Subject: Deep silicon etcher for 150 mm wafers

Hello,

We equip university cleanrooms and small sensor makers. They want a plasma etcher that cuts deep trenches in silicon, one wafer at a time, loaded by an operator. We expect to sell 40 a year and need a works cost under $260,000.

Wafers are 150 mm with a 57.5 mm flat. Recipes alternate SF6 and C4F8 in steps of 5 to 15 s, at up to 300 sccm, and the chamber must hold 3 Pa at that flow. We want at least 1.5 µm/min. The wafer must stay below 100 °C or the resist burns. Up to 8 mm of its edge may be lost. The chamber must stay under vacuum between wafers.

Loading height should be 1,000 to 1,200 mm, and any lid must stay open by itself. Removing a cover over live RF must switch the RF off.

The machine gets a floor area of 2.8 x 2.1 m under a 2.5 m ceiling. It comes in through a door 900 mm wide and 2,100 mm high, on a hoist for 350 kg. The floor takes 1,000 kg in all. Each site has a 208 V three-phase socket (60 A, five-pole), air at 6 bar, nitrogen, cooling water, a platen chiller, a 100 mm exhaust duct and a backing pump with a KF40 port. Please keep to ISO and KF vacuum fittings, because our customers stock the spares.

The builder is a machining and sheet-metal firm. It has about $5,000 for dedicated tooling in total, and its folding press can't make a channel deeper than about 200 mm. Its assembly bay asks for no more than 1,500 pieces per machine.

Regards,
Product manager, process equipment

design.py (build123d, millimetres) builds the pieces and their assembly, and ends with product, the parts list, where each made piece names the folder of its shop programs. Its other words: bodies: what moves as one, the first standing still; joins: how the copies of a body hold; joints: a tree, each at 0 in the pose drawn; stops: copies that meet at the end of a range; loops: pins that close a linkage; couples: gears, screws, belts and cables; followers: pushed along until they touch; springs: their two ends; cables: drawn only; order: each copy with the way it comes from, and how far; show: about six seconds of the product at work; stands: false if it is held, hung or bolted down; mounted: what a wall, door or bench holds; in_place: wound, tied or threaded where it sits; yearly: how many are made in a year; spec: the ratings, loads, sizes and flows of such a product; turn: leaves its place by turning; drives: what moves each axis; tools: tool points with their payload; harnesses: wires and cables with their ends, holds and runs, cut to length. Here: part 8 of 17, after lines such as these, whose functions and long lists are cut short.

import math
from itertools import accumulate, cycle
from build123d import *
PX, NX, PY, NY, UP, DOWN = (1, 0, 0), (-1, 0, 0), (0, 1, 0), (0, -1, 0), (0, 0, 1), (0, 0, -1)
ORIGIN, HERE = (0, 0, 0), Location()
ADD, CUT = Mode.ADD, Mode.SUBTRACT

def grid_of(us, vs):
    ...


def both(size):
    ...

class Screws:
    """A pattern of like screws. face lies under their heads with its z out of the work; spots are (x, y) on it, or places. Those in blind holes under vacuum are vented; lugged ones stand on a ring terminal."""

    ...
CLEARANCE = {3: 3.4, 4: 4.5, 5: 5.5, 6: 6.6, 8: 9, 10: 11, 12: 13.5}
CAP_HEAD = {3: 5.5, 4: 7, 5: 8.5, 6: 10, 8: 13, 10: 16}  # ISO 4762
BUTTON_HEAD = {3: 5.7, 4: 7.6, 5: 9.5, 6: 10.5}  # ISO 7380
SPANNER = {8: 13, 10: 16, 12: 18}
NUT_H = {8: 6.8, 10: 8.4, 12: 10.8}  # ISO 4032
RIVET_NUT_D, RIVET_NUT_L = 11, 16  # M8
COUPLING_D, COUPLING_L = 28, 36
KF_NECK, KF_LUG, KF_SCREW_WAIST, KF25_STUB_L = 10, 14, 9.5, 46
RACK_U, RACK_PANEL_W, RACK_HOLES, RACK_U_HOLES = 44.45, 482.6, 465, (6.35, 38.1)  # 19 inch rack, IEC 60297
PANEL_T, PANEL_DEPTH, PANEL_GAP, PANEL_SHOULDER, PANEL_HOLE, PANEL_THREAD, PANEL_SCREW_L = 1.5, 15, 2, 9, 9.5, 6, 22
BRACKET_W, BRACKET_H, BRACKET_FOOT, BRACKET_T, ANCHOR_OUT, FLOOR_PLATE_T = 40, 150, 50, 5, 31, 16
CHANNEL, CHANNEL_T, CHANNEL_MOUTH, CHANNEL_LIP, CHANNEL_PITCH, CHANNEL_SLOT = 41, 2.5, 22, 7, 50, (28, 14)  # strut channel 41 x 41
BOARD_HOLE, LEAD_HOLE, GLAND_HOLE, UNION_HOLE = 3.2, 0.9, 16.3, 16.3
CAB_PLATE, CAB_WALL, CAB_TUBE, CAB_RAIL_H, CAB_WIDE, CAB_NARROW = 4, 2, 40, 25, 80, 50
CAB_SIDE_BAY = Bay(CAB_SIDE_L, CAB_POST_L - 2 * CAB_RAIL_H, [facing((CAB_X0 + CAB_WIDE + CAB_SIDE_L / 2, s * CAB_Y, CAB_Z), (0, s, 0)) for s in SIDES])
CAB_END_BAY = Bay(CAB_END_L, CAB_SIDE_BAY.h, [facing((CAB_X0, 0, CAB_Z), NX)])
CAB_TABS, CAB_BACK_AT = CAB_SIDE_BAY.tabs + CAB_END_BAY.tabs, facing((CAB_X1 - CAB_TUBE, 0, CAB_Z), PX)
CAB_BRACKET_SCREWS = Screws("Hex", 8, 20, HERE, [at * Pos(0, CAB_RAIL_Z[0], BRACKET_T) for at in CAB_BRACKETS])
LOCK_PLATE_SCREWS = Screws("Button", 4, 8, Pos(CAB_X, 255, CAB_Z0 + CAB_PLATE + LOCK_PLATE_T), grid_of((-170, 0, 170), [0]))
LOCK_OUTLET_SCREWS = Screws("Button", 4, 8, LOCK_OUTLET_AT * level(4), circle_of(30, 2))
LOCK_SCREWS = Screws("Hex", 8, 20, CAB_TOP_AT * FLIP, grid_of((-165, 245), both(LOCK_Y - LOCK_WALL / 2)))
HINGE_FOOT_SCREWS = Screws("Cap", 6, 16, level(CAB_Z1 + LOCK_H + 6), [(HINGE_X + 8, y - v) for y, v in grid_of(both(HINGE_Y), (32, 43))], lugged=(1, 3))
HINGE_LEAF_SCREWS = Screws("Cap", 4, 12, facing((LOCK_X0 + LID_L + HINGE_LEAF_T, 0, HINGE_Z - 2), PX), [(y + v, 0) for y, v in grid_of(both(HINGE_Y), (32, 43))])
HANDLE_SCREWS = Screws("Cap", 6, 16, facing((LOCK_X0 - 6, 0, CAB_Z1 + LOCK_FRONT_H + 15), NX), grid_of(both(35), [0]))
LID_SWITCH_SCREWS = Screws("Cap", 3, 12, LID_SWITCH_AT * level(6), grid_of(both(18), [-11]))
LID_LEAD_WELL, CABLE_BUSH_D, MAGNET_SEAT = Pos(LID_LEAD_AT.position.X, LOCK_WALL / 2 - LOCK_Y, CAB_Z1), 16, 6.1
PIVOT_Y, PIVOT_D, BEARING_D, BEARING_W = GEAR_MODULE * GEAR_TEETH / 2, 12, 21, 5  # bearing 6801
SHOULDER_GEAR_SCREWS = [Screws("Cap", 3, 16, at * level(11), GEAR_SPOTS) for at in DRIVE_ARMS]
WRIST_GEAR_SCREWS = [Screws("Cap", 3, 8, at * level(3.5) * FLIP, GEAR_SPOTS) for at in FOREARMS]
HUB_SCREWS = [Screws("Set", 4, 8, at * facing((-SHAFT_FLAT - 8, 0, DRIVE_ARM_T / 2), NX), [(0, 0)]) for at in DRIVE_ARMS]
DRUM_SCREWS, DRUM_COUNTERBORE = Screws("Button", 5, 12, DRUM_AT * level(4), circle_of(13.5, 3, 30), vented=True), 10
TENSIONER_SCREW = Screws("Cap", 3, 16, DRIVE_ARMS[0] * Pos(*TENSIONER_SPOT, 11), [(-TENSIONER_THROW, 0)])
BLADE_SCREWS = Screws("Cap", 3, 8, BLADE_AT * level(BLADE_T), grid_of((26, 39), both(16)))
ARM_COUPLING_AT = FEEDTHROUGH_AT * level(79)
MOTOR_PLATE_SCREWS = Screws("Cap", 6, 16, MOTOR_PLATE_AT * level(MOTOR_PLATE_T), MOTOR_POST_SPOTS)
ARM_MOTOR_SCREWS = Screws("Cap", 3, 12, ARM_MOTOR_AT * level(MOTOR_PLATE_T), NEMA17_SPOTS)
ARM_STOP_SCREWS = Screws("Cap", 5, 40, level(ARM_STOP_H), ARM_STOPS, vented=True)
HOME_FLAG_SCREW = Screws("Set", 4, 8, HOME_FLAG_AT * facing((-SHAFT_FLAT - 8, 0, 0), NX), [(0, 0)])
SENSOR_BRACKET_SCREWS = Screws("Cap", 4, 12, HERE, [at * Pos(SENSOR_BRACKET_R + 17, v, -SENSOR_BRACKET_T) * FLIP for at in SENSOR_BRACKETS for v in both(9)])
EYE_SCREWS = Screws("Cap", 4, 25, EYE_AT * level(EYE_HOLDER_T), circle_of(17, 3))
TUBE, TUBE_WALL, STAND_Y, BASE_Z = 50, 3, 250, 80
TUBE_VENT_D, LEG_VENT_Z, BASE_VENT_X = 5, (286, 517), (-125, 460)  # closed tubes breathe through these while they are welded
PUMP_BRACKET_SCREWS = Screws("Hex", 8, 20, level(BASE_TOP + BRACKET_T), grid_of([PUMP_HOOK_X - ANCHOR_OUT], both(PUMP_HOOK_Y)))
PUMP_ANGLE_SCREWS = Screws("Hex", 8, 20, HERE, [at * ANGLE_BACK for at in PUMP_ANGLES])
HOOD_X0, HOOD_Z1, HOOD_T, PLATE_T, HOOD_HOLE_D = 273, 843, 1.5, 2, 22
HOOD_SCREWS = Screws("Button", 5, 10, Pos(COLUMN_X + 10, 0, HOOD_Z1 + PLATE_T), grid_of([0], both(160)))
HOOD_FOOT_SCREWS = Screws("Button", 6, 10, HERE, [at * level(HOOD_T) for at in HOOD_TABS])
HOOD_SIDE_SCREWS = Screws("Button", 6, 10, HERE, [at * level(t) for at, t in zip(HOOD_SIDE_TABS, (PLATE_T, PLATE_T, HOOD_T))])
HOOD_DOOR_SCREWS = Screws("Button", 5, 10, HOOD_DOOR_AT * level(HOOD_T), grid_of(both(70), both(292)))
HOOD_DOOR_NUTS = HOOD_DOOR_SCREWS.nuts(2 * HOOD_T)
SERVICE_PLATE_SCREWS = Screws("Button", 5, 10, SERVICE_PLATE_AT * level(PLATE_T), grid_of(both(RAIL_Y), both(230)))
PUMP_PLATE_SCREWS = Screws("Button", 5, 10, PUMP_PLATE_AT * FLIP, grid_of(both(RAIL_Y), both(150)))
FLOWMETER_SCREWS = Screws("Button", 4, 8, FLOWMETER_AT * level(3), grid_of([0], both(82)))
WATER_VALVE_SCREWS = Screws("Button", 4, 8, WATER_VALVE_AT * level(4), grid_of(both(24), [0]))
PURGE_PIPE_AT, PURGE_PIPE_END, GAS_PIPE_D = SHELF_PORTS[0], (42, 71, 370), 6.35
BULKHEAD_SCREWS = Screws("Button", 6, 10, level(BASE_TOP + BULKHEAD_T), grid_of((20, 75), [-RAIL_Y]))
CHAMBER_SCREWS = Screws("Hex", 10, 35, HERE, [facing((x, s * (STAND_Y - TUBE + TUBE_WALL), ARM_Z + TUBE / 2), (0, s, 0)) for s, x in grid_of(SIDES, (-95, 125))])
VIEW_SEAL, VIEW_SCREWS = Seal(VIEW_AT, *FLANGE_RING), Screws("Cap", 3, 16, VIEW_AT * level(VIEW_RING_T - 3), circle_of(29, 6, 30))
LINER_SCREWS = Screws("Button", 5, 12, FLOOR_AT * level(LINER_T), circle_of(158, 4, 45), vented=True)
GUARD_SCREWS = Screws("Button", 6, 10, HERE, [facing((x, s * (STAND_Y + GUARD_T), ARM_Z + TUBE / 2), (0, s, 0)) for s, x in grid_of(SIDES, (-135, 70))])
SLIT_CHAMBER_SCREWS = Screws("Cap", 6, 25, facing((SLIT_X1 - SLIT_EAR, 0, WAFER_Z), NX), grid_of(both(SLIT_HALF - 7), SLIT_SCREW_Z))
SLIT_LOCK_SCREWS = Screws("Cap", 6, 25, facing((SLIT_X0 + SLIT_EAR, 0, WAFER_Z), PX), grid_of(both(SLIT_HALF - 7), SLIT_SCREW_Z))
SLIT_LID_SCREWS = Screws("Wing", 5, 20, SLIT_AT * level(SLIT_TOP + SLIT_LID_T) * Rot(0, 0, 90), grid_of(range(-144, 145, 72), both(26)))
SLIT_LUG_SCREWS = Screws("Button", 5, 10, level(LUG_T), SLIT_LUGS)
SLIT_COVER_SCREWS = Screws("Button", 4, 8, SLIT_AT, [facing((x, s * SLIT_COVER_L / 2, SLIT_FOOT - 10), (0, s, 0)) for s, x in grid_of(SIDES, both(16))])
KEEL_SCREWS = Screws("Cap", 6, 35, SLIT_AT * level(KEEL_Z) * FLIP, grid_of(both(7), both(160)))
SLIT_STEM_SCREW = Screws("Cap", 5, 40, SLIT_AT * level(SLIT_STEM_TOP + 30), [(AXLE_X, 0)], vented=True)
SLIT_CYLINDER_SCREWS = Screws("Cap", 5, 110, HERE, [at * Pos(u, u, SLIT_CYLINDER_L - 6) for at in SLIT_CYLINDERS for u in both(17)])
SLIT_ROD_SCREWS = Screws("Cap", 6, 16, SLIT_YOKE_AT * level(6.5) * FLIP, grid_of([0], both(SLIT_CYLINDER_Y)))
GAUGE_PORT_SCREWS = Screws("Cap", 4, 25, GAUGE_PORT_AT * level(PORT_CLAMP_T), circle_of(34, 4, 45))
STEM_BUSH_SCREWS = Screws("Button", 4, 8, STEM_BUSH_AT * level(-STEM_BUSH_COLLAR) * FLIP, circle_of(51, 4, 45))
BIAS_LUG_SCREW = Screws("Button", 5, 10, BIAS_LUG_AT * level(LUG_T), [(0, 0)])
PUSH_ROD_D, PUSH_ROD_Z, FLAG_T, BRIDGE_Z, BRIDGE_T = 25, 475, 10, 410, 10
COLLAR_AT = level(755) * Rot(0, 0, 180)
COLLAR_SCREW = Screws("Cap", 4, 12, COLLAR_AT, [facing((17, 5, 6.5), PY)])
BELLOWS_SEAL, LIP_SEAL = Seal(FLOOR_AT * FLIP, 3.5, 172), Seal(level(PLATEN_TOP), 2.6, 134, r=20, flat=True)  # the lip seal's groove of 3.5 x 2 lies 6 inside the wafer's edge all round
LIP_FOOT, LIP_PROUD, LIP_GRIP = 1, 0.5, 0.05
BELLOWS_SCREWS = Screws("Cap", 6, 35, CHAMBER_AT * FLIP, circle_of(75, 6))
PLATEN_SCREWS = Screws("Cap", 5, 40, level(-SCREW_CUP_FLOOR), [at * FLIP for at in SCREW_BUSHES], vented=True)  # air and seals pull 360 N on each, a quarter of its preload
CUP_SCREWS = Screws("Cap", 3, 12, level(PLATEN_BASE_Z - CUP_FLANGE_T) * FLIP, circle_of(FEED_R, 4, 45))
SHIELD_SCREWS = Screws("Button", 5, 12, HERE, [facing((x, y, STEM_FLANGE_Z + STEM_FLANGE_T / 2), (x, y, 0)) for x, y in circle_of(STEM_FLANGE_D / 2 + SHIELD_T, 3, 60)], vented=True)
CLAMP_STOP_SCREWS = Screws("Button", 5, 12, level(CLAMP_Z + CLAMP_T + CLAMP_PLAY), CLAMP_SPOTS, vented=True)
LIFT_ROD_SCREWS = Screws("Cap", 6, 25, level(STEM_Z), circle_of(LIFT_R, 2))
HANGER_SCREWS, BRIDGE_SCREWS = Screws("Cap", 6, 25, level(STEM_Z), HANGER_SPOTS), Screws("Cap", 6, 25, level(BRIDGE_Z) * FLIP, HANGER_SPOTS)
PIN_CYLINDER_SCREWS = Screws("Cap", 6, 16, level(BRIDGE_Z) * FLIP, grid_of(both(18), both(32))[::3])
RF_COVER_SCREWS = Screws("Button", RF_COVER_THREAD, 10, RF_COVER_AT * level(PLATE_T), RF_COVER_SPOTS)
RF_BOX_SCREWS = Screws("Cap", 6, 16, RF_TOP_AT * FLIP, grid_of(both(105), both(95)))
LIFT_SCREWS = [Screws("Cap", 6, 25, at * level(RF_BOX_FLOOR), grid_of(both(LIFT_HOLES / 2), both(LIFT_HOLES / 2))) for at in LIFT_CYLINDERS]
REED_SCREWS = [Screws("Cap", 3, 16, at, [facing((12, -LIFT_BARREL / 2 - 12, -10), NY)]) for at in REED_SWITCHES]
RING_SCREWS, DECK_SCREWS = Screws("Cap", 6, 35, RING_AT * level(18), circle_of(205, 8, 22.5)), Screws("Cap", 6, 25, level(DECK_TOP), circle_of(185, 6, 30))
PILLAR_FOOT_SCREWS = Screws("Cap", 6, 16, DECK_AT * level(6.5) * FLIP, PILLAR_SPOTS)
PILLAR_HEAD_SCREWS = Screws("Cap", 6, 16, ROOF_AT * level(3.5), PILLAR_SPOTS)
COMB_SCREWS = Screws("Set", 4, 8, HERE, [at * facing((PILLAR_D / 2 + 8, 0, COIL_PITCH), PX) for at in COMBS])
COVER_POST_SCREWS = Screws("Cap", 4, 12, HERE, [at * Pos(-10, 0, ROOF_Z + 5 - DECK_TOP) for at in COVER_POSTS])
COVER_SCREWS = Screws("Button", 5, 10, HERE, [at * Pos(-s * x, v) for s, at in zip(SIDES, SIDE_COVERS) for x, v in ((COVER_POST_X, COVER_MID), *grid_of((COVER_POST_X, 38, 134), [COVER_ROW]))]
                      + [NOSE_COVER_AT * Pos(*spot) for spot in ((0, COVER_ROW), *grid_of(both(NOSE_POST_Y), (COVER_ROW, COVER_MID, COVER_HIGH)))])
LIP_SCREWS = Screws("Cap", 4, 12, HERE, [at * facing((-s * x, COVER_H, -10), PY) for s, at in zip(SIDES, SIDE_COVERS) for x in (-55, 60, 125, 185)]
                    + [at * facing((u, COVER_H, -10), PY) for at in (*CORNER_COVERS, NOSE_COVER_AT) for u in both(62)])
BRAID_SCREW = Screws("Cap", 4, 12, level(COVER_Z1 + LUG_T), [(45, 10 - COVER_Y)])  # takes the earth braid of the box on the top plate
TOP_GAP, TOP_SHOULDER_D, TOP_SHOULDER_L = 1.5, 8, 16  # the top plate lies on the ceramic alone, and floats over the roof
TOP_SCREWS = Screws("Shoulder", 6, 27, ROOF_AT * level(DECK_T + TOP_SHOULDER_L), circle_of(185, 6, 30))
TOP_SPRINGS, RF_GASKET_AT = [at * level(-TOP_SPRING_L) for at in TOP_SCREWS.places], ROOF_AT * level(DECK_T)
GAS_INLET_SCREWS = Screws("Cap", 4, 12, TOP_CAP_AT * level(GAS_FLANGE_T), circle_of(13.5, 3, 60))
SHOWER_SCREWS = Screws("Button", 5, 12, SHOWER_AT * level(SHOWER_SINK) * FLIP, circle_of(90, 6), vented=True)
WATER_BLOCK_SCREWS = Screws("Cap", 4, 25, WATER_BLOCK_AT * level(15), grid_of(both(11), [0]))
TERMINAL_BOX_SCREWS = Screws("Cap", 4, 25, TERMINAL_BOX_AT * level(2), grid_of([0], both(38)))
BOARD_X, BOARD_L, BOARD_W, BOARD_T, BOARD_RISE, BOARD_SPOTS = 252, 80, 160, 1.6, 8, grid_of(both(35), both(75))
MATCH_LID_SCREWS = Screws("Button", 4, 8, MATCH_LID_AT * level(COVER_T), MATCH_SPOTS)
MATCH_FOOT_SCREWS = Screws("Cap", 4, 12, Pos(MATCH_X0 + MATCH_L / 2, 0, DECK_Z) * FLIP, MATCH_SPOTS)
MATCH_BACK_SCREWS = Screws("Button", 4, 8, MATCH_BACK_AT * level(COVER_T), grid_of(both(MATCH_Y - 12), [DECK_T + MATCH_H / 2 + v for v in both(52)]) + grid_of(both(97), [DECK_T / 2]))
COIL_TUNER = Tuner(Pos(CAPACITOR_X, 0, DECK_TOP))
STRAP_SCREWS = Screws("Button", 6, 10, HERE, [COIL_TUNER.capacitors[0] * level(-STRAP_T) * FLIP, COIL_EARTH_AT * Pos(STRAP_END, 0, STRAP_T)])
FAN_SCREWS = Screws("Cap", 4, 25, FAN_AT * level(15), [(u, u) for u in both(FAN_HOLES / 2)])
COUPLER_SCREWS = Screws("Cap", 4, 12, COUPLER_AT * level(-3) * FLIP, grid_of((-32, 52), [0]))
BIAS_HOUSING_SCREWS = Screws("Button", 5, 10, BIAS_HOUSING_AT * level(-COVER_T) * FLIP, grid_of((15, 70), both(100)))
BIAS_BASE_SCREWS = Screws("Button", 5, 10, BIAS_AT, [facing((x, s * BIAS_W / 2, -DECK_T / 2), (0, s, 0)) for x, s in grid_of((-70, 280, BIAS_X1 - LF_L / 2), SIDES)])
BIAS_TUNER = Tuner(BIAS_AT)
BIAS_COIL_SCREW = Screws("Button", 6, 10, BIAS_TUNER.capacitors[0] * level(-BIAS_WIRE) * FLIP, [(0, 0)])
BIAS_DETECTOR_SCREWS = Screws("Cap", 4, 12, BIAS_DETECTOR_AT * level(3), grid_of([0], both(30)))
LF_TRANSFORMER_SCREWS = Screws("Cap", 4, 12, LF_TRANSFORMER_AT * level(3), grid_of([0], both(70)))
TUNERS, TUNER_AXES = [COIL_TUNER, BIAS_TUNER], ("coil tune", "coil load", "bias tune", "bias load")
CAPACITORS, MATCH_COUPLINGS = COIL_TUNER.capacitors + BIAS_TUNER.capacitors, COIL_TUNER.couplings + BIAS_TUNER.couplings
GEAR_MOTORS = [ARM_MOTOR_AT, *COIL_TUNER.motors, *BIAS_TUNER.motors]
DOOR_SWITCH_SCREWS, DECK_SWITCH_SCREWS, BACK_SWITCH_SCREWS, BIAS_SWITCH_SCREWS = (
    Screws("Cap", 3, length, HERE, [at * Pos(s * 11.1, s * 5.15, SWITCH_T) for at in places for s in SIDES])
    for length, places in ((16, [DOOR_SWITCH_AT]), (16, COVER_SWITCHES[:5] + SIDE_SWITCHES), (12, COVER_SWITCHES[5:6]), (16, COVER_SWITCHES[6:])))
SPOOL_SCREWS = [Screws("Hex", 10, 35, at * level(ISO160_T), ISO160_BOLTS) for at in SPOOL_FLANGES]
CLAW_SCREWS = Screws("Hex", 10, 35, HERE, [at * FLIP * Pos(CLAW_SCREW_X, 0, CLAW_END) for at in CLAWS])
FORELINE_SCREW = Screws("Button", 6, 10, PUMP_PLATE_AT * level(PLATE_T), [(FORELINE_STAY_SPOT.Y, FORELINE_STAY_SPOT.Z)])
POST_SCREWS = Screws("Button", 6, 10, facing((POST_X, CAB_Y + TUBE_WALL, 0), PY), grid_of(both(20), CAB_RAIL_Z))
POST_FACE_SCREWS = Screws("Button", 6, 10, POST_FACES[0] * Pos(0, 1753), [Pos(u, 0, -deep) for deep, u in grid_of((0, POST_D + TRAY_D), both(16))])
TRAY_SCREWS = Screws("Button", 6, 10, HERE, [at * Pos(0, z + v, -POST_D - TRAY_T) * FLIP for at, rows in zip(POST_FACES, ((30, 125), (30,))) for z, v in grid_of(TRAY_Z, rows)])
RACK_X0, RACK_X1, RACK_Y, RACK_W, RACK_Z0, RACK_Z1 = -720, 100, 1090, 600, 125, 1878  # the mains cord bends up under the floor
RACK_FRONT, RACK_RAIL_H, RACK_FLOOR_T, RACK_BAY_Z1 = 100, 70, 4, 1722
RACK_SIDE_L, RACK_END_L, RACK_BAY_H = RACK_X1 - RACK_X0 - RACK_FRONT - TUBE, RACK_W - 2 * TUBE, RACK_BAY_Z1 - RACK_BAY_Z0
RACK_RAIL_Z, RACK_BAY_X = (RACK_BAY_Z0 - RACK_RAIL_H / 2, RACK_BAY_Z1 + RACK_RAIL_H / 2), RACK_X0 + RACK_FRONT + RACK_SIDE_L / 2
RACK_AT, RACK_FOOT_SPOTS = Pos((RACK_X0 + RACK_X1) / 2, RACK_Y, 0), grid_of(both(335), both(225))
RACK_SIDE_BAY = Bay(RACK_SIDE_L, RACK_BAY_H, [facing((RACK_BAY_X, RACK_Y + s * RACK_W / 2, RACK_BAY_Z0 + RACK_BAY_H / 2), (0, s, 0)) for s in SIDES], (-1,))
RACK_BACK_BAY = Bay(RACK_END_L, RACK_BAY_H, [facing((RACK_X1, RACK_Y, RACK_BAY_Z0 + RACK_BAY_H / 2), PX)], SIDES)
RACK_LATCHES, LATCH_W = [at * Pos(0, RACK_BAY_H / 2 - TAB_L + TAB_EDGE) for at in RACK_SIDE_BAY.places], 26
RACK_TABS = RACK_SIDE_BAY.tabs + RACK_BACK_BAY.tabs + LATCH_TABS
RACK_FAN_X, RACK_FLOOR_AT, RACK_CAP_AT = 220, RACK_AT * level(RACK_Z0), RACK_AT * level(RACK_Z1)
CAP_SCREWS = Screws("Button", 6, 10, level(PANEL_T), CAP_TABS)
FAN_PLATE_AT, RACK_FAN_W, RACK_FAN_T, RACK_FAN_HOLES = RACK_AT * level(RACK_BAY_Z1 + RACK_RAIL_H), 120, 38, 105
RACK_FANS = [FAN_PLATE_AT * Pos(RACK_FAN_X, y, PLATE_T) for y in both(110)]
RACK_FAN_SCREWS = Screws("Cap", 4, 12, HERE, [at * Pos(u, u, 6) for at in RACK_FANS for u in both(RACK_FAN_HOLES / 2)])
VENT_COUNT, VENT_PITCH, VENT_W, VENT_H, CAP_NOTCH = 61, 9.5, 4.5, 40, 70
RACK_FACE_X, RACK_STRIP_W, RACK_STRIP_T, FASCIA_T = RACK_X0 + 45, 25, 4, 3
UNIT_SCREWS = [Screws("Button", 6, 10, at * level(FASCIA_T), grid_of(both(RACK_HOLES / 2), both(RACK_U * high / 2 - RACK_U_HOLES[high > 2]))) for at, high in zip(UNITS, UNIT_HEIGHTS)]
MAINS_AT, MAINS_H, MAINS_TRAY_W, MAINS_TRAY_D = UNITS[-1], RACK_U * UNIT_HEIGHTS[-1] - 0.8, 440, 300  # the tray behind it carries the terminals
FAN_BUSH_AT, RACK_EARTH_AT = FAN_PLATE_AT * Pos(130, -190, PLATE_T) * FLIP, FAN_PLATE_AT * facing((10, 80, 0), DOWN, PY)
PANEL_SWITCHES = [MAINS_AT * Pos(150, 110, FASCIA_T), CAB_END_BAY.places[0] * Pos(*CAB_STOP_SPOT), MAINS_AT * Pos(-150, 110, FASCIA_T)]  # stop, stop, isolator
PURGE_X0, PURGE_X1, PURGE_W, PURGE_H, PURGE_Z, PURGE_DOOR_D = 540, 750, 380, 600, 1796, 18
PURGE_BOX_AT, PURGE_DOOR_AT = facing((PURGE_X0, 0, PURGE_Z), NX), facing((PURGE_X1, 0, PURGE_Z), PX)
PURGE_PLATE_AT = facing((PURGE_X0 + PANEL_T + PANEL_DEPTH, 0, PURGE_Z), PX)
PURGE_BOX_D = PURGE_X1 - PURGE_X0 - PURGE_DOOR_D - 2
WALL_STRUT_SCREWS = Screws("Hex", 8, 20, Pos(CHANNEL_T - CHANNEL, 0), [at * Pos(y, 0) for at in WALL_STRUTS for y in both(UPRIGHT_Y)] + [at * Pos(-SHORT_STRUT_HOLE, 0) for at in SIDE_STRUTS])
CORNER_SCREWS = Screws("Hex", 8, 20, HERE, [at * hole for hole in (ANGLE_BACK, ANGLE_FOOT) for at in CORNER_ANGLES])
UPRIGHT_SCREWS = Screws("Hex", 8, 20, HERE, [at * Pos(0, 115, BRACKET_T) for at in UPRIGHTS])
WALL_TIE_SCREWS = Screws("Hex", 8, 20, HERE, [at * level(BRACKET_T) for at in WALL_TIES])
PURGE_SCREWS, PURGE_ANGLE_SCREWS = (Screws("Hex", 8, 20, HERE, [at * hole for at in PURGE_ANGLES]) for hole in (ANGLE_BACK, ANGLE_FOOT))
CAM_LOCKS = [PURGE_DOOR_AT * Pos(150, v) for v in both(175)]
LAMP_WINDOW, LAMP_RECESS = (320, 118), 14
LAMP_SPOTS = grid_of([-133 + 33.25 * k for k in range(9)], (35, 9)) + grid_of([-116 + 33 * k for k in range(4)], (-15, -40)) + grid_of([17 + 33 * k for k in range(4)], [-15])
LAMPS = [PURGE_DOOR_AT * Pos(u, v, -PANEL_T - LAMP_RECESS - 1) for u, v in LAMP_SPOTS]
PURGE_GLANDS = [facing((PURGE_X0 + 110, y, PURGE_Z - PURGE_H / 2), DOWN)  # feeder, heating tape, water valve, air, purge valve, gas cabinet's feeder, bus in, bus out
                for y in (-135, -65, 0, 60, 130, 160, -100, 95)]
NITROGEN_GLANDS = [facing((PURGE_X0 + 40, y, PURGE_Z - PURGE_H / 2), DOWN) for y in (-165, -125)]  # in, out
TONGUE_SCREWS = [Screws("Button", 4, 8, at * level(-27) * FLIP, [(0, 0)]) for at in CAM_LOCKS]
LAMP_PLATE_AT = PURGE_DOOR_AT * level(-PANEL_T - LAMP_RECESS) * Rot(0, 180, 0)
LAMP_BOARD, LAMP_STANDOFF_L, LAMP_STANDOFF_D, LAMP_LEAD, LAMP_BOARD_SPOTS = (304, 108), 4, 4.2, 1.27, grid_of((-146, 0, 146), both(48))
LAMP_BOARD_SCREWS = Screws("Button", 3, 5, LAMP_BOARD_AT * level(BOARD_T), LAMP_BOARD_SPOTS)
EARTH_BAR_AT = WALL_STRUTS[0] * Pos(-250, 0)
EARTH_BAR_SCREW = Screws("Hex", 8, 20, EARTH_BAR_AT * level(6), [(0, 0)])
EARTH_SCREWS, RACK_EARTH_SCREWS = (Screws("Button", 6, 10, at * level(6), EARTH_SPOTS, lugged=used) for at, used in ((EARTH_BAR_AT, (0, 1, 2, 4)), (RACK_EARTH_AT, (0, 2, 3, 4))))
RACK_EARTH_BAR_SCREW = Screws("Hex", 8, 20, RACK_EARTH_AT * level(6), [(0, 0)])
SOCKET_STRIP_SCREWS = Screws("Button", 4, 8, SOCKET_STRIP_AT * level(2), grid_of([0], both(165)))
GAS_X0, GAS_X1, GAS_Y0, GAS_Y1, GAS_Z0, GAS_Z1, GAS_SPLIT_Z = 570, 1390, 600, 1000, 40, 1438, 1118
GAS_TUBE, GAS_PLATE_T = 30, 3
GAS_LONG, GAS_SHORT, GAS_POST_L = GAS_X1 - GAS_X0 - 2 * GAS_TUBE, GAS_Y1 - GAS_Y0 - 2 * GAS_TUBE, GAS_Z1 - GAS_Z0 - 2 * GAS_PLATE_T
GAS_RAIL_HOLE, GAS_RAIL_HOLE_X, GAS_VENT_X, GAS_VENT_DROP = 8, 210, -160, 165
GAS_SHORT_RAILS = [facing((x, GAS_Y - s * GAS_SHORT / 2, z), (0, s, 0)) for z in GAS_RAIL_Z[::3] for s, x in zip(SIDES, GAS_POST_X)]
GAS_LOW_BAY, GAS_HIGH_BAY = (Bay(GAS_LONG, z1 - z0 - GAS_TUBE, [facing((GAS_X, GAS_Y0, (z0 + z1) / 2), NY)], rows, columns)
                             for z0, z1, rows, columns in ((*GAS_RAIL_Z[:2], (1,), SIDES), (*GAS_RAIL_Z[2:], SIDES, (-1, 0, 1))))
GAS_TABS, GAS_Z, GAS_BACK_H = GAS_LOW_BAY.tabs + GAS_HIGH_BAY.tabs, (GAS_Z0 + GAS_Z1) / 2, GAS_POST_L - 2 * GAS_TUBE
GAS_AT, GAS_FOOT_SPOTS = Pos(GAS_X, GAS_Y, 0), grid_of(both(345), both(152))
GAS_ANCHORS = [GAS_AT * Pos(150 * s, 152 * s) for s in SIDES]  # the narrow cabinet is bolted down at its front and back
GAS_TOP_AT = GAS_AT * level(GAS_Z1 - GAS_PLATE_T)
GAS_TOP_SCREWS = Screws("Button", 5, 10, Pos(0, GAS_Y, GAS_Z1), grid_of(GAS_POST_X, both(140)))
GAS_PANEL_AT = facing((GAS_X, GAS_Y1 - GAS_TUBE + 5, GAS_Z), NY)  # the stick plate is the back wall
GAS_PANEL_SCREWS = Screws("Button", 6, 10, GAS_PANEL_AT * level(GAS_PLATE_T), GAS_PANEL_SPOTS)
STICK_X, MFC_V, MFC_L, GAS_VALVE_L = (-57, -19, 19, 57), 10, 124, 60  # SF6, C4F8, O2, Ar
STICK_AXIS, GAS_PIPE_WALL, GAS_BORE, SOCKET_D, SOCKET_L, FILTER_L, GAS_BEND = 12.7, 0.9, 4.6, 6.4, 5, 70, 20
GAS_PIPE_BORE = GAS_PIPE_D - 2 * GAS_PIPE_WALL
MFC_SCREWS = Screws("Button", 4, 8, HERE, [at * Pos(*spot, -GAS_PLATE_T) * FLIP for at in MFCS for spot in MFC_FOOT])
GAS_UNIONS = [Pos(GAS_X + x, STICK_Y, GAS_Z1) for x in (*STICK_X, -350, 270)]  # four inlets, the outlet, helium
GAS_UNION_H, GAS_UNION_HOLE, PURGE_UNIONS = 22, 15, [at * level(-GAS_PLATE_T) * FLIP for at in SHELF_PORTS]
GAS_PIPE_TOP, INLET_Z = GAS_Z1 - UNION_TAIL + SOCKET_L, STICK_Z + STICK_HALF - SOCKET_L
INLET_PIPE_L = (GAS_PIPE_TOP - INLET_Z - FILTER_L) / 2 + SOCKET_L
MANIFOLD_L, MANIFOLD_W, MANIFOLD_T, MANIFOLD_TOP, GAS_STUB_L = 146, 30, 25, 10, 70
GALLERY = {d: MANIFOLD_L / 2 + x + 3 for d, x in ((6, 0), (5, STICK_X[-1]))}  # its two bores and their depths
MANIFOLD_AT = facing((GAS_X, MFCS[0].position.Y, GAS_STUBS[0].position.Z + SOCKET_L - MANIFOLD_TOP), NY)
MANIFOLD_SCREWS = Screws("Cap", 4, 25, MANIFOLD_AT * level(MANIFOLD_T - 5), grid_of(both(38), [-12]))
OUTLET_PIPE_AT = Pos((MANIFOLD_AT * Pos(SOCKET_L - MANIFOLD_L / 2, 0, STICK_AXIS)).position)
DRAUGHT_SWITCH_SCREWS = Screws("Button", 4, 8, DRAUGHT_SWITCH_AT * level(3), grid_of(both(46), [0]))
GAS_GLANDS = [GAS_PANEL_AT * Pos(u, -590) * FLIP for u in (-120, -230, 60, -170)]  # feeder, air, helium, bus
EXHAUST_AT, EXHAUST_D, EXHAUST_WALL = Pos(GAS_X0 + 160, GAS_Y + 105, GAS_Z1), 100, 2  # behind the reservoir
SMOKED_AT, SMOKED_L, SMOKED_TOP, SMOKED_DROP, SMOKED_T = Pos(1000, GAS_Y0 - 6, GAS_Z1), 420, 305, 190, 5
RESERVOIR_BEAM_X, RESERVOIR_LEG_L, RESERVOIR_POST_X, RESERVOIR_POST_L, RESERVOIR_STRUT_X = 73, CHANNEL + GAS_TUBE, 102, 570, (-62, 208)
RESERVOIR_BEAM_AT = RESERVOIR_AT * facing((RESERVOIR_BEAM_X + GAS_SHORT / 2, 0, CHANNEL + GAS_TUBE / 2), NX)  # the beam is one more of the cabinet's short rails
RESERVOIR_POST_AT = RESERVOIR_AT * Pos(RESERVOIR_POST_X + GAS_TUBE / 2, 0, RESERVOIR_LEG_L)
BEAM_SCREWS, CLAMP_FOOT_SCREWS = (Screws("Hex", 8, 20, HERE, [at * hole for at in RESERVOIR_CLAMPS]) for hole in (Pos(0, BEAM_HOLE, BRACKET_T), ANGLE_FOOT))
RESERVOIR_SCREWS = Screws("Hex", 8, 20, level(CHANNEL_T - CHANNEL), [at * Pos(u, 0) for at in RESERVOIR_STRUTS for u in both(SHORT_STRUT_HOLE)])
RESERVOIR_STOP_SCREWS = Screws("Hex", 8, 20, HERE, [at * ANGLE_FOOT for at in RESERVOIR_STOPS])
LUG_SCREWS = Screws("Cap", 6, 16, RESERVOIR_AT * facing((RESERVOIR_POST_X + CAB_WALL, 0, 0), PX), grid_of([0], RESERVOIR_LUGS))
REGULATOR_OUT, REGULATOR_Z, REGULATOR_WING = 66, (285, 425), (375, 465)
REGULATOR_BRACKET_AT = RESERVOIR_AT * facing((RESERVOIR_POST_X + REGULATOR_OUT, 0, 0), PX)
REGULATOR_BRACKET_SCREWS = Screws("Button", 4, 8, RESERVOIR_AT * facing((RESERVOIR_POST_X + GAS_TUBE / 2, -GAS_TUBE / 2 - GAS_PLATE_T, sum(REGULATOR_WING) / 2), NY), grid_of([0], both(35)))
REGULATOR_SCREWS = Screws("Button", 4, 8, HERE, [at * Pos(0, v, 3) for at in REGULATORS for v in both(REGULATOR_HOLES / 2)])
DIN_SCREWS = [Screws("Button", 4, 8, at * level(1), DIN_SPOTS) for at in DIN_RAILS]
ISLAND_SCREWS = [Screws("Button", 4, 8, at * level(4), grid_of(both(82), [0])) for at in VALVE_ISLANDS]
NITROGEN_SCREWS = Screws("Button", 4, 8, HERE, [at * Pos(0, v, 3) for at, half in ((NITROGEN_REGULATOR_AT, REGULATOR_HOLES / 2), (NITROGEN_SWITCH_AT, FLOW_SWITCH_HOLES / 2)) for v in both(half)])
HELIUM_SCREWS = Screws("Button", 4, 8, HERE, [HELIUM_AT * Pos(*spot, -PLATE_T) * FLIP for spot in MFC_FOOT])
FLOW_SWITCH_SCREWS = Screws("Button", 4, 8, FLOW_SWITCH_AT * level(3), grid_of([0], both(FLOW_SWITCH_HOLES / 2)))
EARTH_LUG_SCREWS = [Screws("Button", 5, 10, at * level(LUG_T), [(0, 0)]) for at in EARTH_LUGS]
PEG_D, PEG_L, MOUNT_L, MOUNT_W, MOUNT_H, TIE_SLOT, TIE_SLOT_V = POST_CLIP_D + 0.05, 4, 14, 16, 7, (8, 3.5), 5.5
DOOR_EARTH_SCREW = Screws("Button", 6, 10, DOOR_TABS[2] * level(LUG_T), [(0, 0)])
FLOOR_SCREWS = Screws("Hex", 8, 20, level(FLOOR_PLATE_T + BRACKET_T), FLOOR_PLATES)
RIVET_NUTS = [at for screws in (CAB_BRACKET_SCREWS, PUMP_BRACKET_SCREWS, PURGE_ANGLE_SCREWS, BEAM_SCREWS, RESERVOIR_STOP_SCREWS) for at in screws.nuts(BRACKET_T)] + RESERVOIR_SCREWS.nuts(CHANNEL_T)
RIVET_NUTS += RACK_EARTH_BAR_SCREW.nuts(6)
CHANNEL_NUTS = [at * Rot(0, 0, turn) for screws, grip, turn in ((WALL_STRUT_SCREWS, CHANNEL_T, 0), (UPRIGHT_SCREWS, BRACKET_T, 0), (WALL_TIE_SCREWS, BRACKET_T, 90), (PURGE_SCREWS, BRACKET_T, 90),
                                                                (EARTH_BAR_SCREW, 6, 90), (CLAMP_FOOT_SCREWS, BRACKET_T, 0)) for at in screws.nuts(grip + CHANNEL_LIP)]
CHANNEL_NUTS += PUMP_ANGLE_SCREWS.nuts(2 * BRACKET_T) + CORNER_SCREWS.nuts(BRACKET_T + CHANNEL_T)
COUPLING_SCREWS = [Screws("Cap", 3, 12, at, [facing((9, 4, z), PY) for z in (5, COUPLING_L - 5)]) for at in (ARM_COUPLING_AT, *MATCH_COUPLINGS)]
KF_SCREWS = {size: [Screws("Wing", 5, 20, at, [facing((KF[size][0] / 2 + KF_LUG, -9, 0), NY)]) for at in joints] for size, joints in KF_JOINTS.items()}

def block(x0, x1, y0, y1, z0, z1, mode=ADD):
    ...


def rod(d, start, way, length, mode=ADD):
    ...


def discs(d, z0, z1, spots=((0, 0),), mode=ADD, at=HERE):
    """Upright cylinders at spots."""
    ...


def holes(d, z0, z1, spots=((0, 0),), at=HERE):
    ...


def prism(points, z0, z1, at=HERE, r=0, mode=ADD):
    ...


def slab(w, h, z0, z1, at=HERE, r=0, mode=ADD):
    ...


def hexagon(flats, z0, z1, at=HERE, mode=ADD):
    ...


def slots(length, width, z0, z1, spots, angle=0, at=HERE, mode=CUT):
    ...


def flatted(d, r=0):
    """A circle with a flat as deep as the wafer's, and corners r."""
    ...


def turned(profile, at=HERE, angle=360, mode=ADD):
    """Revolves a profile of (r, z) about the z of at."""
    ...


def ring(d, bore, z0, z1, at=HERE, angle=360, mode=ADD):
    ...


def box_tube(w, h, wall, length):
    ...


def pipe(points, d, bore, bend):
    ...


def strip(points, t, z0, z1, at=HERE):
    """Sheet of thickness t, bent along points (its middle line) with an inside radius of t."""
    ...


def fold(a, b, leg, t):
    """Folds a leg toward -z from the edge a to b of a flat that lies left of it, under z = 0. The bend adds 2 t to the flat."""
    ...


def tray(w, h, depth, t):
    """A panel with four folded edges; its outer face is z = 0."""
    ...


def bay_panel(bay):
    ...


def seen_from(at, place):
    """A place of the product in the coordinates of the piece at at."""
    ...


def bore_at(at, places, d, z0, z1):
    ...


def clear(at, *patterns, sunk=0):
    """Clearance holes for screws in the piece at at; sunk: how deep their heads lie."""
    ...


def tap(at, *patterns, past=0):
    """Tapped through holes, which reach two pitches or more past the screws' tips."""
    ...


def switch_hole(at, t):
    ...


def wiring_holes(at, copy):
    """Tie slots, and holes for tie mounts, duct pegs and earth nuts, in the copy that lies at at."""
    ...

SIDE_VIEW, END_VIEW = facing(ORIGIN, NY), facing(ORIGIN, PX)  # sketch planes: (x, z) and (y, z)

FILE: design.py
def make_rack_cap():
    t, deep = PANEL_T, RACK_Z1 - RACK_BAY_Z1 - RACK_RAIL_H - 1
    shift, end = RACK_BAY_X - RACK_AT.position.X, (RACK_X1 - RACK_X0) / 2
    edges = [((shift, -RACK_W / 2), RACK_SIDE_L, CAP_NOTCH), ((end, 0), RACK_END_L, 0), ((shift, RACK_W / 2), RACK_SIDE_L, 0), ((-end, 0), RACK_END_L, 0)]
    with BuildPart() as cap:
        slab(RACK_X1 - RACK_X0, RACK_W, -t, 0, r=2)
        for k, (middle, long, notch) in enumerate(edges):  # a skirt hangs between each pair of posts; the near one leaves a gap for cables
            edge = Pos(*middle) * Rot(0, 0, 90 * k) * Pos(notch / 2, 0)
            slab(long - notch + 2, 4 * t, -t, 0, edge, mode=CUT)
            fold(*(tuple((edge * Pos(u, 2 * t)).position)[:2] for u in both((long - notch) / 2 - 0.5)), deep, t)
        slots(VENT_H, VENT_W, *both(RACK_W), [(shift - RACK_SIDE_L / 2 + CAP_NOTCH + VENT_PITCH * (k + 1), -deep / 2) for k in range(VENT_COUNT)], 90, SIDE_VIEW)
        clear(RACK_CAP_AT, CAP_SCREWS)
    return cap.part

def make_fan_plate():
    end, side, gap = (RACK_X1 - RACK_X0) / 2, RACK_END_L / 2, 5
    with BuildPart() as plate:
        slab(2 * end - TUBE, 2 * (side - gap), 0, PLATE_T, r=2)
        block(RACK_FRONT + gap - end, end - TUBE - gap, *both(side + TUBE / 2), 0, PLATE_T)
        bore_at(FAN_PLATE_AT, RACK_FANS, RACK_FAN_W - 4, -PLATE_T, 0)
        tap(FAN_PLATE_AT, RACK_FAN_SCREWS)
        wiring_holes(FAN_PLATE_AT, "Fan plate-1")
        bore_at(FAN_PLATE_AT, [FAN_BUSH_AT], CABLE_BUSH_D, 0, PLATE_T)
        bore_at(FAN_PLATE_AT, RIVET_NUTS[-1:], RIVET_NUT_D, 0, PLATE_T)
        clear(FAN_PLATE_AT, RACK_EARTH_SCREWS)
    return plate.part


def make_mains_panel():
    with BuildPart() as panel:
        t, foot = FASCIA_T, -MAINS_H / 2
        slab(RACK_PANEL_W, MAINS_H, 0, t, r=2)
        block(*both(MAINS_TRAY_W / 2 + t), foot, foot + 3 * t, 0, t, CUT)  # bend reliefs
        strip([(foot + 4 * t, t / 2), (foot + t / 2, t / 2), (foot + t / 2, -MAINS_TRAY_D)], t, *both(MAINS_TRAY_W / 2), END_VIEW)
        for at in PANEL_SWITCHES[::2]:
            switch_hole(seen_from(MAINS_AT, at), t)
        clear(MAINS_AT, UNIT_SCREWS[-1])
        tap(MAINS_AT, DIN_SCREWS[0], DIN_SCREWS[4])
        wiring_holes(MAINS_AT, "Mains panel-1")
    return panel.part


# ======== Purge panel


def make_purge_box():
    with BuildPart() as box:
        tray(PURGE_W, PURGE_H, PURGE_BOX_D, PANEL_T)
        bore_at(PURGE_BOX_AT, PURGE_GLANDS + NITROGEN_GLANDS, GLAND_HOLE, -PANEL_T, 0)
        bore_at(PURGE_BOX_AT, PURGE_ANGLE_SCREWS.nuts(BRACKET_T), RIVET_NUT_D, 0, PANEL_T)
    return box.part


def make_purge_plate():
    with BuildPart() as plate:
        tray(PURGE_W - 50, PURGE_H - 70, PANEL_DEPTH, PLATE_T)
        tap(PURGE_PLATE_AT, DIN_SCREWS[3], ISLAND_SCREWS[2], NITROGEN_SCREWS)
        wiring_holes(PURGE_PLATE_AT, "Purge plate-1")
    return plate.part


def make_purge_door():
    with BuildPart() as door:
        tray(PURGE_W, PURGE_H, PURGE_DOOR_D, PANEL_T)
        slab(*LAMP_WINDOW, -PANEL_T, 0, r=5, mode=CUT)
        bore_at(PURGE_DOOR_AT, CAM_LOCKS, 20.3, -PANEL_T, 0)
    return door.part


def make_lamp_plate():
    with BuildPart() as plate:
        tray(LAMP_WINDOW[0] + 8, LAMP_WINDOW[1] + 8, LAMP_RECESS, PANEL_T)
        bore_at(LAMP_PLATE_AT, LAMPS, 5.3, 0, 5)
        holes(LAMP_STANDOFF_D, -PANEL_T, 0, LAMP_BOARD_SPOTS)
    return plate.part


def make_lamp_board():
    with BuildPart() as board:  # a resistor for each lamp, and the lamp loom's header
        slab(*LAMP_BOARD, 0, BOARD_T, r=2)
        holes(BOARD_HOLE, 0, BOARD_T, LAMP_BOARD_SPOTS)
        holes(LEAD_HOLE, 0, BOARD_T, [(lead - u, v) for u, v in LAMP_SPOTS for lead in both(LAMP_LEAD)])
    return board.part


def make_lock_keeper():
    with BuildPart() as keeper:
        block(-18, 0, -230, 230, -2, 0)
    return keeper.part


def make_earth_bar():
    with BuildPart() as bar:
        block(-40, 12, -245, 25, 0, 6)
        clear(EARTH_BAR_AT, EARTH_BAR_SCREW)
        tap(EARTH_BAR_AT, EARTH_SCREWS)
    return bar.part


# ======== Gas cabinet


def gas_deck():
    slab(GAS_X1 - GAS_X0, GAS_Y1 - GAS_Y0, 0, GAS_PLATE_T, r=2)


def make_gas_floor():
    with BuildPart() as floor:
        gas_deck()
        slots(200, 10, 0, GAS_PLATE_T, grid_of(range(-300, -150, 25), [0]), 90)  # the exhaust draws air in here
        holes(CLEARANCE[12], 0, GAS_PLATE_T, GAS_FOOT_SPOTS)
        bore_at(GAS_AT, GAS_ANCHORS, CLEARANCE[12], 0, GAS_PLATE_T)
    return floor.part


def make_gas_top():
    with BuildPart() as top:
        gas_deck()
        bore_at(GAS_TOP_AT, GAS_UNIONS, GAS_UNION_HOLE, -GAS_PLATE_T, 0)
        bore_at(GAS_TOP_AT, [EXHAUST_AT], EXHAUST_D - 2 * EXHAUST_WALL, -GAS_PLATE_T, 0)
        bore_at(GAS_TOP_AT, RESERVOIR_SCREWS.nuts(CHANNEL_T) + RESERVOIR_STOP_SCREWS.nuts(BRACKET_T), RIVET_NUT_D, 0, GAS_PLATE_T)
        clear(GAS_TOP_AT, GAS_TOP_SCREWS)
        wiring_holes(GAS_TOP_AT, "Gas top-1")
    return top.part


def make_exhaust_spigot():
    with BuildPart() as spigot:
        ring(EXHAUST_D, EXHAUST_D - 2 * EXHAUST_WALL, 0, 40)
    return spigot.part


def make_smoked_cover():
    middle = SMOKED_T / 2
    with BuildPart() as cover:
        strip([(-middle, -SMOKED_DROP), (-middle, middle), (SMOKED_TOP, middle)], SMOKED_T, 0, SMOKED_L, END_VIEW)
        bore_at(SMOKED_AT, GAS_TOP_SCREWS.places[2:3], 12, 0, SMOKED_T)  # a screw's head locates it
    return cover.part


def make_gas_post():
    with BuildPart() as post:
        box_tube(GAS_TUBE, GAS_TUBE, CAB_WALL, GAS_POST_L)
        rod(TUBE_VENT_D, (0, 0, GAS_POST_L - GAS_VENT_DROP), NY, GAS_TUBE, CUT)
    return post.part


def make_gas_long_rail():
    with BuildPart() as rail:
        box_tube(GAS_TUBE, GAS_TUBE, CAB_WALL, GAS_LONG)
        rod(TUBE_VENT_D, (GAS_TUBE, 0, GAS_LONG / 2 + GAS_VENT_X), NX, 2 * GAS_TUBE, CUT)
        for x in both(GAS_RAIL_HOLE_X):
            rod(GAS_RAIL_HOLE, (0, 0, GAS_LONG / 2 + x), NX, GAS_TUBE, CUT)
    return rail.part


def make_gas_short_rail():
    with BuildPart() as rail:
        box_tube(GAS_TUBE, GAS_TUBE, TUBE_WALL, GAS_SHORT)
        tap(GAS_SHORT_RAILS[-1], GAS_TOP_SCREWS)
        bore_at(RESERVOIR_BEAM_AT, BEAM_SCREWS.nuts(BRACKET_T), RIVET_NUT_D, 0, TUBE_WALL)
    return rail.part


def make_gas_lower_panel():
    with BuildPart() as panel:
        bay_panel(GAS_LOW_BAY)
    return panel.part


def make_gas_upper_panel():
    with BuildPart() as panel:
        bay_panel(GAS_HIGH_BAY)
    return panel.part


def make_gas_end_panel():
    with BuildPart() as panel:
        slab(GAS_SHORT + GAS_TUBE, GAS_BACK_H + GAS_TUBE, 0, PANEL_T, r=2)
    return panel.part


def make_gas_stick_plate():
    with BuildPart() as plate:
        slab(GAS_LONG - 2 * PANEL_GAP, GAS_BACK_H - 2 * PANEL_GAP, 0, GAS_PLATE_T, r=3)
        bore_at(GAS_PANEL_AT, GAS_GLANDS, GLAND_HOLE, -GAS_PLATE_T, 0)
        clear(GAS_PANEL_AT, GAS_PANEL_SCREWS, MFC_SCREWS)
        tap(GAS_PANEL_AT, MANIFOLD_SCREWS, DRAUGHT_SWITCH_SCREWS, ISLAND_SCREWS[3], DIN_SCREWS[5])
        wiring_holes(GAS_PANEL_AT, "Gas stick plate-1")
    return plate.part


def make_gas_inlet_pipe():
    with BuildPart() as inlet:
        ring(GAS_PIPE_D, GAS_PIPE_BORE, 0, INLET_PIPE_L)
    return inlet.part


def make_gas_stub():
    with BuildPart() as stub:
        ring(GAS_PIPE_D, GAS_PIPE_BORE, 0, GAS_STUB_L)
    return stub.part


def make_gas_manifold():
    with BuildPart() as manifold:
        block(*both(MANIFOLD_L / 2), MANIFOLD_TOP - MANIFOLD_W, MANIFOLD_TOP, 0, MANIFOLD_T)
        for d, depth in (GALLERY | {SOCKET_D: SOCKET_L}).items():
            rod(d, (-MANIFOLD_L / 2, 0, STICK_AXIS), PX, depth, CUT)
        for x, (d, depth) in grid_of(STICK_X, ((GAS_BORE, MANIFOLD_TOP), (SOCKET_D, SOCKET_L))):
            rod(d, (x, MANIFOLD_TOP, STICK_AXIS), NY, depth, CUT)
        clear(MANIFOLD_AT, MANIFOLD_SCREWS, sunk=MANIFOLD_T)
    return manifold.part


def outlet_course():
    x, z = GAS_UNIONS[4].position.X - OUTLET_PIPE_AT.position.X, GAS_PIPE_TOP - OUTLET_PIPE_AT.position.Z
    return [ORIGIN, (x, 0, 0), (x, 0, z)]


def make_gas_outlet_pipe():
    with BuildPart() as outlet:
        pipe(outlet_course(), GAS_PIPE_D, GAS_PIPE_BORE, GAS_BEND)
    return outlet.part


def make_reservoir_leg():
    with BuildPart() as leg:
        box_tube(GAS_TUBE, GAS_TUBE, CAB_WALL, RESERVOIR_LEG_L)
    return leg.part


def make_reservoir_post():
    with BuildPart() as post:
        box_tube(GAS_TUBE, GAS_TUBE, CAB_WALL, RESERVOIR_POST_L)
        clear(RESERVOIR_POST_AT, LUG_SCREWS, sunk=GAS_TUBE)
        tap(RESERVOIR_POST_AT, REGULATOR_BRACKET_SCREWS)
    return post.part


def make_regulator_bracket():
    edge, (low, high) = GAS_PLATE_T - GAS_TUBE / 2, REGULATOR_WING
    with BuildPart() as bracket:
        block(edge, 20, REGULATOR_Z[0] - 40, high, -GAS_PLATE_T, 0)
        fold((edge, high), (edge, low), REGULATOR_OUT, GAS_PLATE_T)
        clear(REGULATOR_BRACKET_AT, REGULATOR_BRACKET_SCREWS)
        tap(REGULATOR_BRACKET_AT, REGULATOR_SCREWS)
    return bracket.part


def make_reservoir_gusset():
    with BuildPart() as gusset:
        prism([(6, 0), (50, 0), (50, 4), (4, 50), (0, 50), (0, 6)], *both(GAS_PLATE_T / 2))
    return gusset.part


# ======== Bought parts


def make_screw(head, d, length, vented=False):
    with BuildPart() as screw:
        discs(d, -length, 0)
        if head == "Cap":
            discs(CAP_HEAD[d], 0, d)
            hexagon(0.8 * d, 0.45 * d, d, mode=CUT)
        elif head == "Shoulder":
            discs(TOP_SHOULDER_D, -TOP_SHOULDER_L, 0)
            discs(CAP_HEAD[TOP_SHOULDER_D], 0, 5.5)
            hexagon(4, 2, 5.5, mode=CUT)
        elif head == "Button":
            r = BUTTON_HEAD[d] / 2
            turned([(0, 0), (r, 0), (r, 0.1 * d), (0.8 * r, 0.35 * d), (0.45 * r, 0.55 * d), (0, 0.55 * d)])
            hexagon(0.6 * d, 0.2 * d, d, mode=CUT)
        elif head == "Hex":
            hexagon(SPANNER[d], 0, 0.65 * d)
        elif head == "Wing":
            discs(2 * d, 0, 14)
            block(-11, 11, -1.5, 1.5, 11, 20)
            ring(d + 1, 3.8, -KF_SCREW_WAIST, 0, mode=CUT)  # captive in the first jaw
        elif head == "Panel":
            turned([(0, 0), (7.5, 0), (7.5, 1.5), (5, 3.5), (0, 3.5)])
            block(-8, 8, -0.7, 0.7, 2, 4, CUT)
            discs(PANEL_SHOULDER, -PANEL_DEPTH, 0)  # comes tight on the tab
        else:
            hexagon(0.5 * d, -0.5 * d, 0, mode=CUT)
        if vented:
            holes(0.3 * d, -length, d)
    return screw.part

def screw_places(*kind, vented=False):
    return [at for screws in Screws.patterns if (screws.head, screws.d, screws.length, screws.vented) == (*kind, vented) for at in screws.seats]


def make_nut(d, flats=None, high=None):
    with BuildPart() as nut:
        hexagon(flats or SPANNER[d], 0, high or NUT_H[d])
        holes(d, 0, high or NUT_H[d])
    return nut.part


def make_stud(d, length):
    with BuildPart() as stud:
        discs(d, -length, 0)
    return stud.part


def make_standoff(d, flats, length, stud, depth):
    with BuildPart() as standoff:
        hexagon(flats, 0, length)
        discs(d, -stud, 0)
        holes(d, length - depth, length)
    return standoff.part


def make_sleeve(d, bore, z0, z1):
    with BuildPart() as sleeve:
        ring(d, bore, z0, z1)
    return sleeve.part


def make_bearing_ring(seat, race):
    middle = BEARING_W / 2
    with BuildPart() as bearing_ring:
        turned([(seat / 2, 0), (race / 2, 0), (race / 2, middle - 1), (race / 2 - 0.6, middle - 0.8), (race / 2 - 0.6, middle + 0.8), (race / 2, middle + 1), (race / 2, BEARING_W), (seat / 2, BEARING_W)])
    return bearing_ring.part


def slit_hub(at, screws, z0, z1):
    """Slits a hub along +x; its screws pass through the +y side into the other."""
    tap(at, screws)
    bore_at(at, screws.places, CLEARANCE[screws.d], -seen_from(at, screws.places[0]).position.Y, 0)
    bore_at(at, screws.places, CAP_HEAD[screws.d] + 0.3, 0, 20)
    for low, high in zip(z0, z1):
        block(0, 30, -0.5, 0.5, low, high, CUT)


def make_coupling(first, second):
    with BuildPart() as coupling:
        discs(COUPLING_D, 0, COUPLING_L)
        holes(first, 0, COUPLING_L / 2)
        holes(second, COUPLING_L / 2, COUPLING_L)
        for z in (14, 20.5):
            ring(COUPLING_D, COUPLING_D - 4, z, z + 1.5, mode=CUT)
        slit_hub(ARM_COUPLING_AT, COUPLING_SCREWS[0], (0, COUPLING_L - 14), (14, COUPLING_L))
    return coupling.part


def make_rod_collar():
    with BuildPart() as collar:
        ring(45, PUSH_ROD_D, 0, 13)
        slit_hub(COLLAR_AT, COLLAR_SCREW, [0], [13])
    return collar.part


def make_o_ring(seal):
    with BuildPart() as o_ring:
        if seal.h:
            with BuildSketch(Plane.XZ.shift_origin((seal.w / 2, 0, 0))) as cord:
                Circle(seal.cord / 2)
            with BuildSketch() as course:
                RectangleRounded(seal.w, seal.h, seal.r)
            sweep(cord.sketch, course.wire())
        else:
            Torus(seal.w / 2, seal.cord / 2)
    return o_ring.part


def make_lip_seal():
    inner, outer = (LIP_SEAL.w / 2 + half for half in both(LIP_SEAL.width / 2 + LIP_GRIP))
    floor, root = -LIP_SEAL.depth, LIP_FOOT - LIP_SEAL.depth
    with BuildPart() as seal:  # about 1 N folds the lip into its groove, and the helium gets under it
        with BuildSketch(Plane.XZ) as section:
            Polygon((inner, floor), (outer, floor), (outer, root), (inner + 0.8, LIP_PROUD), (inner + 0.6, LIP_PROUD - 0.3), (outer - 0.8, root), (inner, root), align=None)
        sweep(section.sketch, flatted(LIP_SEAL.w, LIP_SEAL.r).wire())
    return seal.part


def make_hole_plug(d, sheet):
    r = d / 2 - 0.05
    with BuildPart() as plug:
        turned([(0, 0), (r - 1, 0), (r - 1, -9), (r - 0.4, -9), (r + 0.45, -sheet - 0.6), (r, -sheet), (r, 0), (r + 2.5, 0), (r + 1.5, 2), (0, 2)])
        for angle in (0, 60, 120):  # six fingers
            slab(2 * d, 1.2, -9, -0.4, Rot(0, 0, angle), mode=CUT)
    return plug.part


def make_grommet(w, h, r, sheet):
    with BuildPart() as grommet:
        for grow, z0, z1, mode in ((1, -2, 0, ADD), (0, 0, sheet, ADD), (3, sheet, sheet + 2, ADD), (-2.5, -2, sheet + 2, CUT)):
            with BuildSketch(Plane.XY.offset(z0)):
                if 2 * r < min(w, h):
                    RectangleRounded(w + 2 * grow, h + 2 * grow, r + grow)
                else:
                    SlotOverall(w + 2 * grow, h + 2 * grow)
            extrude(amount=z1 - z0, mode=mode)
    return grommet.part


def make_cable_bush():
    with BuildPart() as bush:
        ring(CABLE_BUSH_D, CABLE_BUSH_D - 3, 0, CAB_PLATE - 0.2)
        ring(CABLE_BUSH_D + 3, CABLE_BUSH_D - 3, -1.5, 0)
    return bush.part


def make_barrel_sensor(d, length):
    with BuildPart() as sensor:  # it looks along -z
        discs(d, 0, 0.7 * length)
        discs(d - 1.5, 0.7 * length, length)
    return sensor.part


def make_magnet():
    with BuildPart() as magnet:
        discs(6, 0, 3)
    return magnet.part


def make_tie_mount():
    with BuildPart() as mount:
        slab(MOUNT_L, MOUNT_W, 0, MOUNT_H, r=2)
        slab(6, MOUNT_W, 2, 4.5, mode=CUT)  # the tie's way
        discs(PEG_D, -PEG_L, 0)
    return mount.part
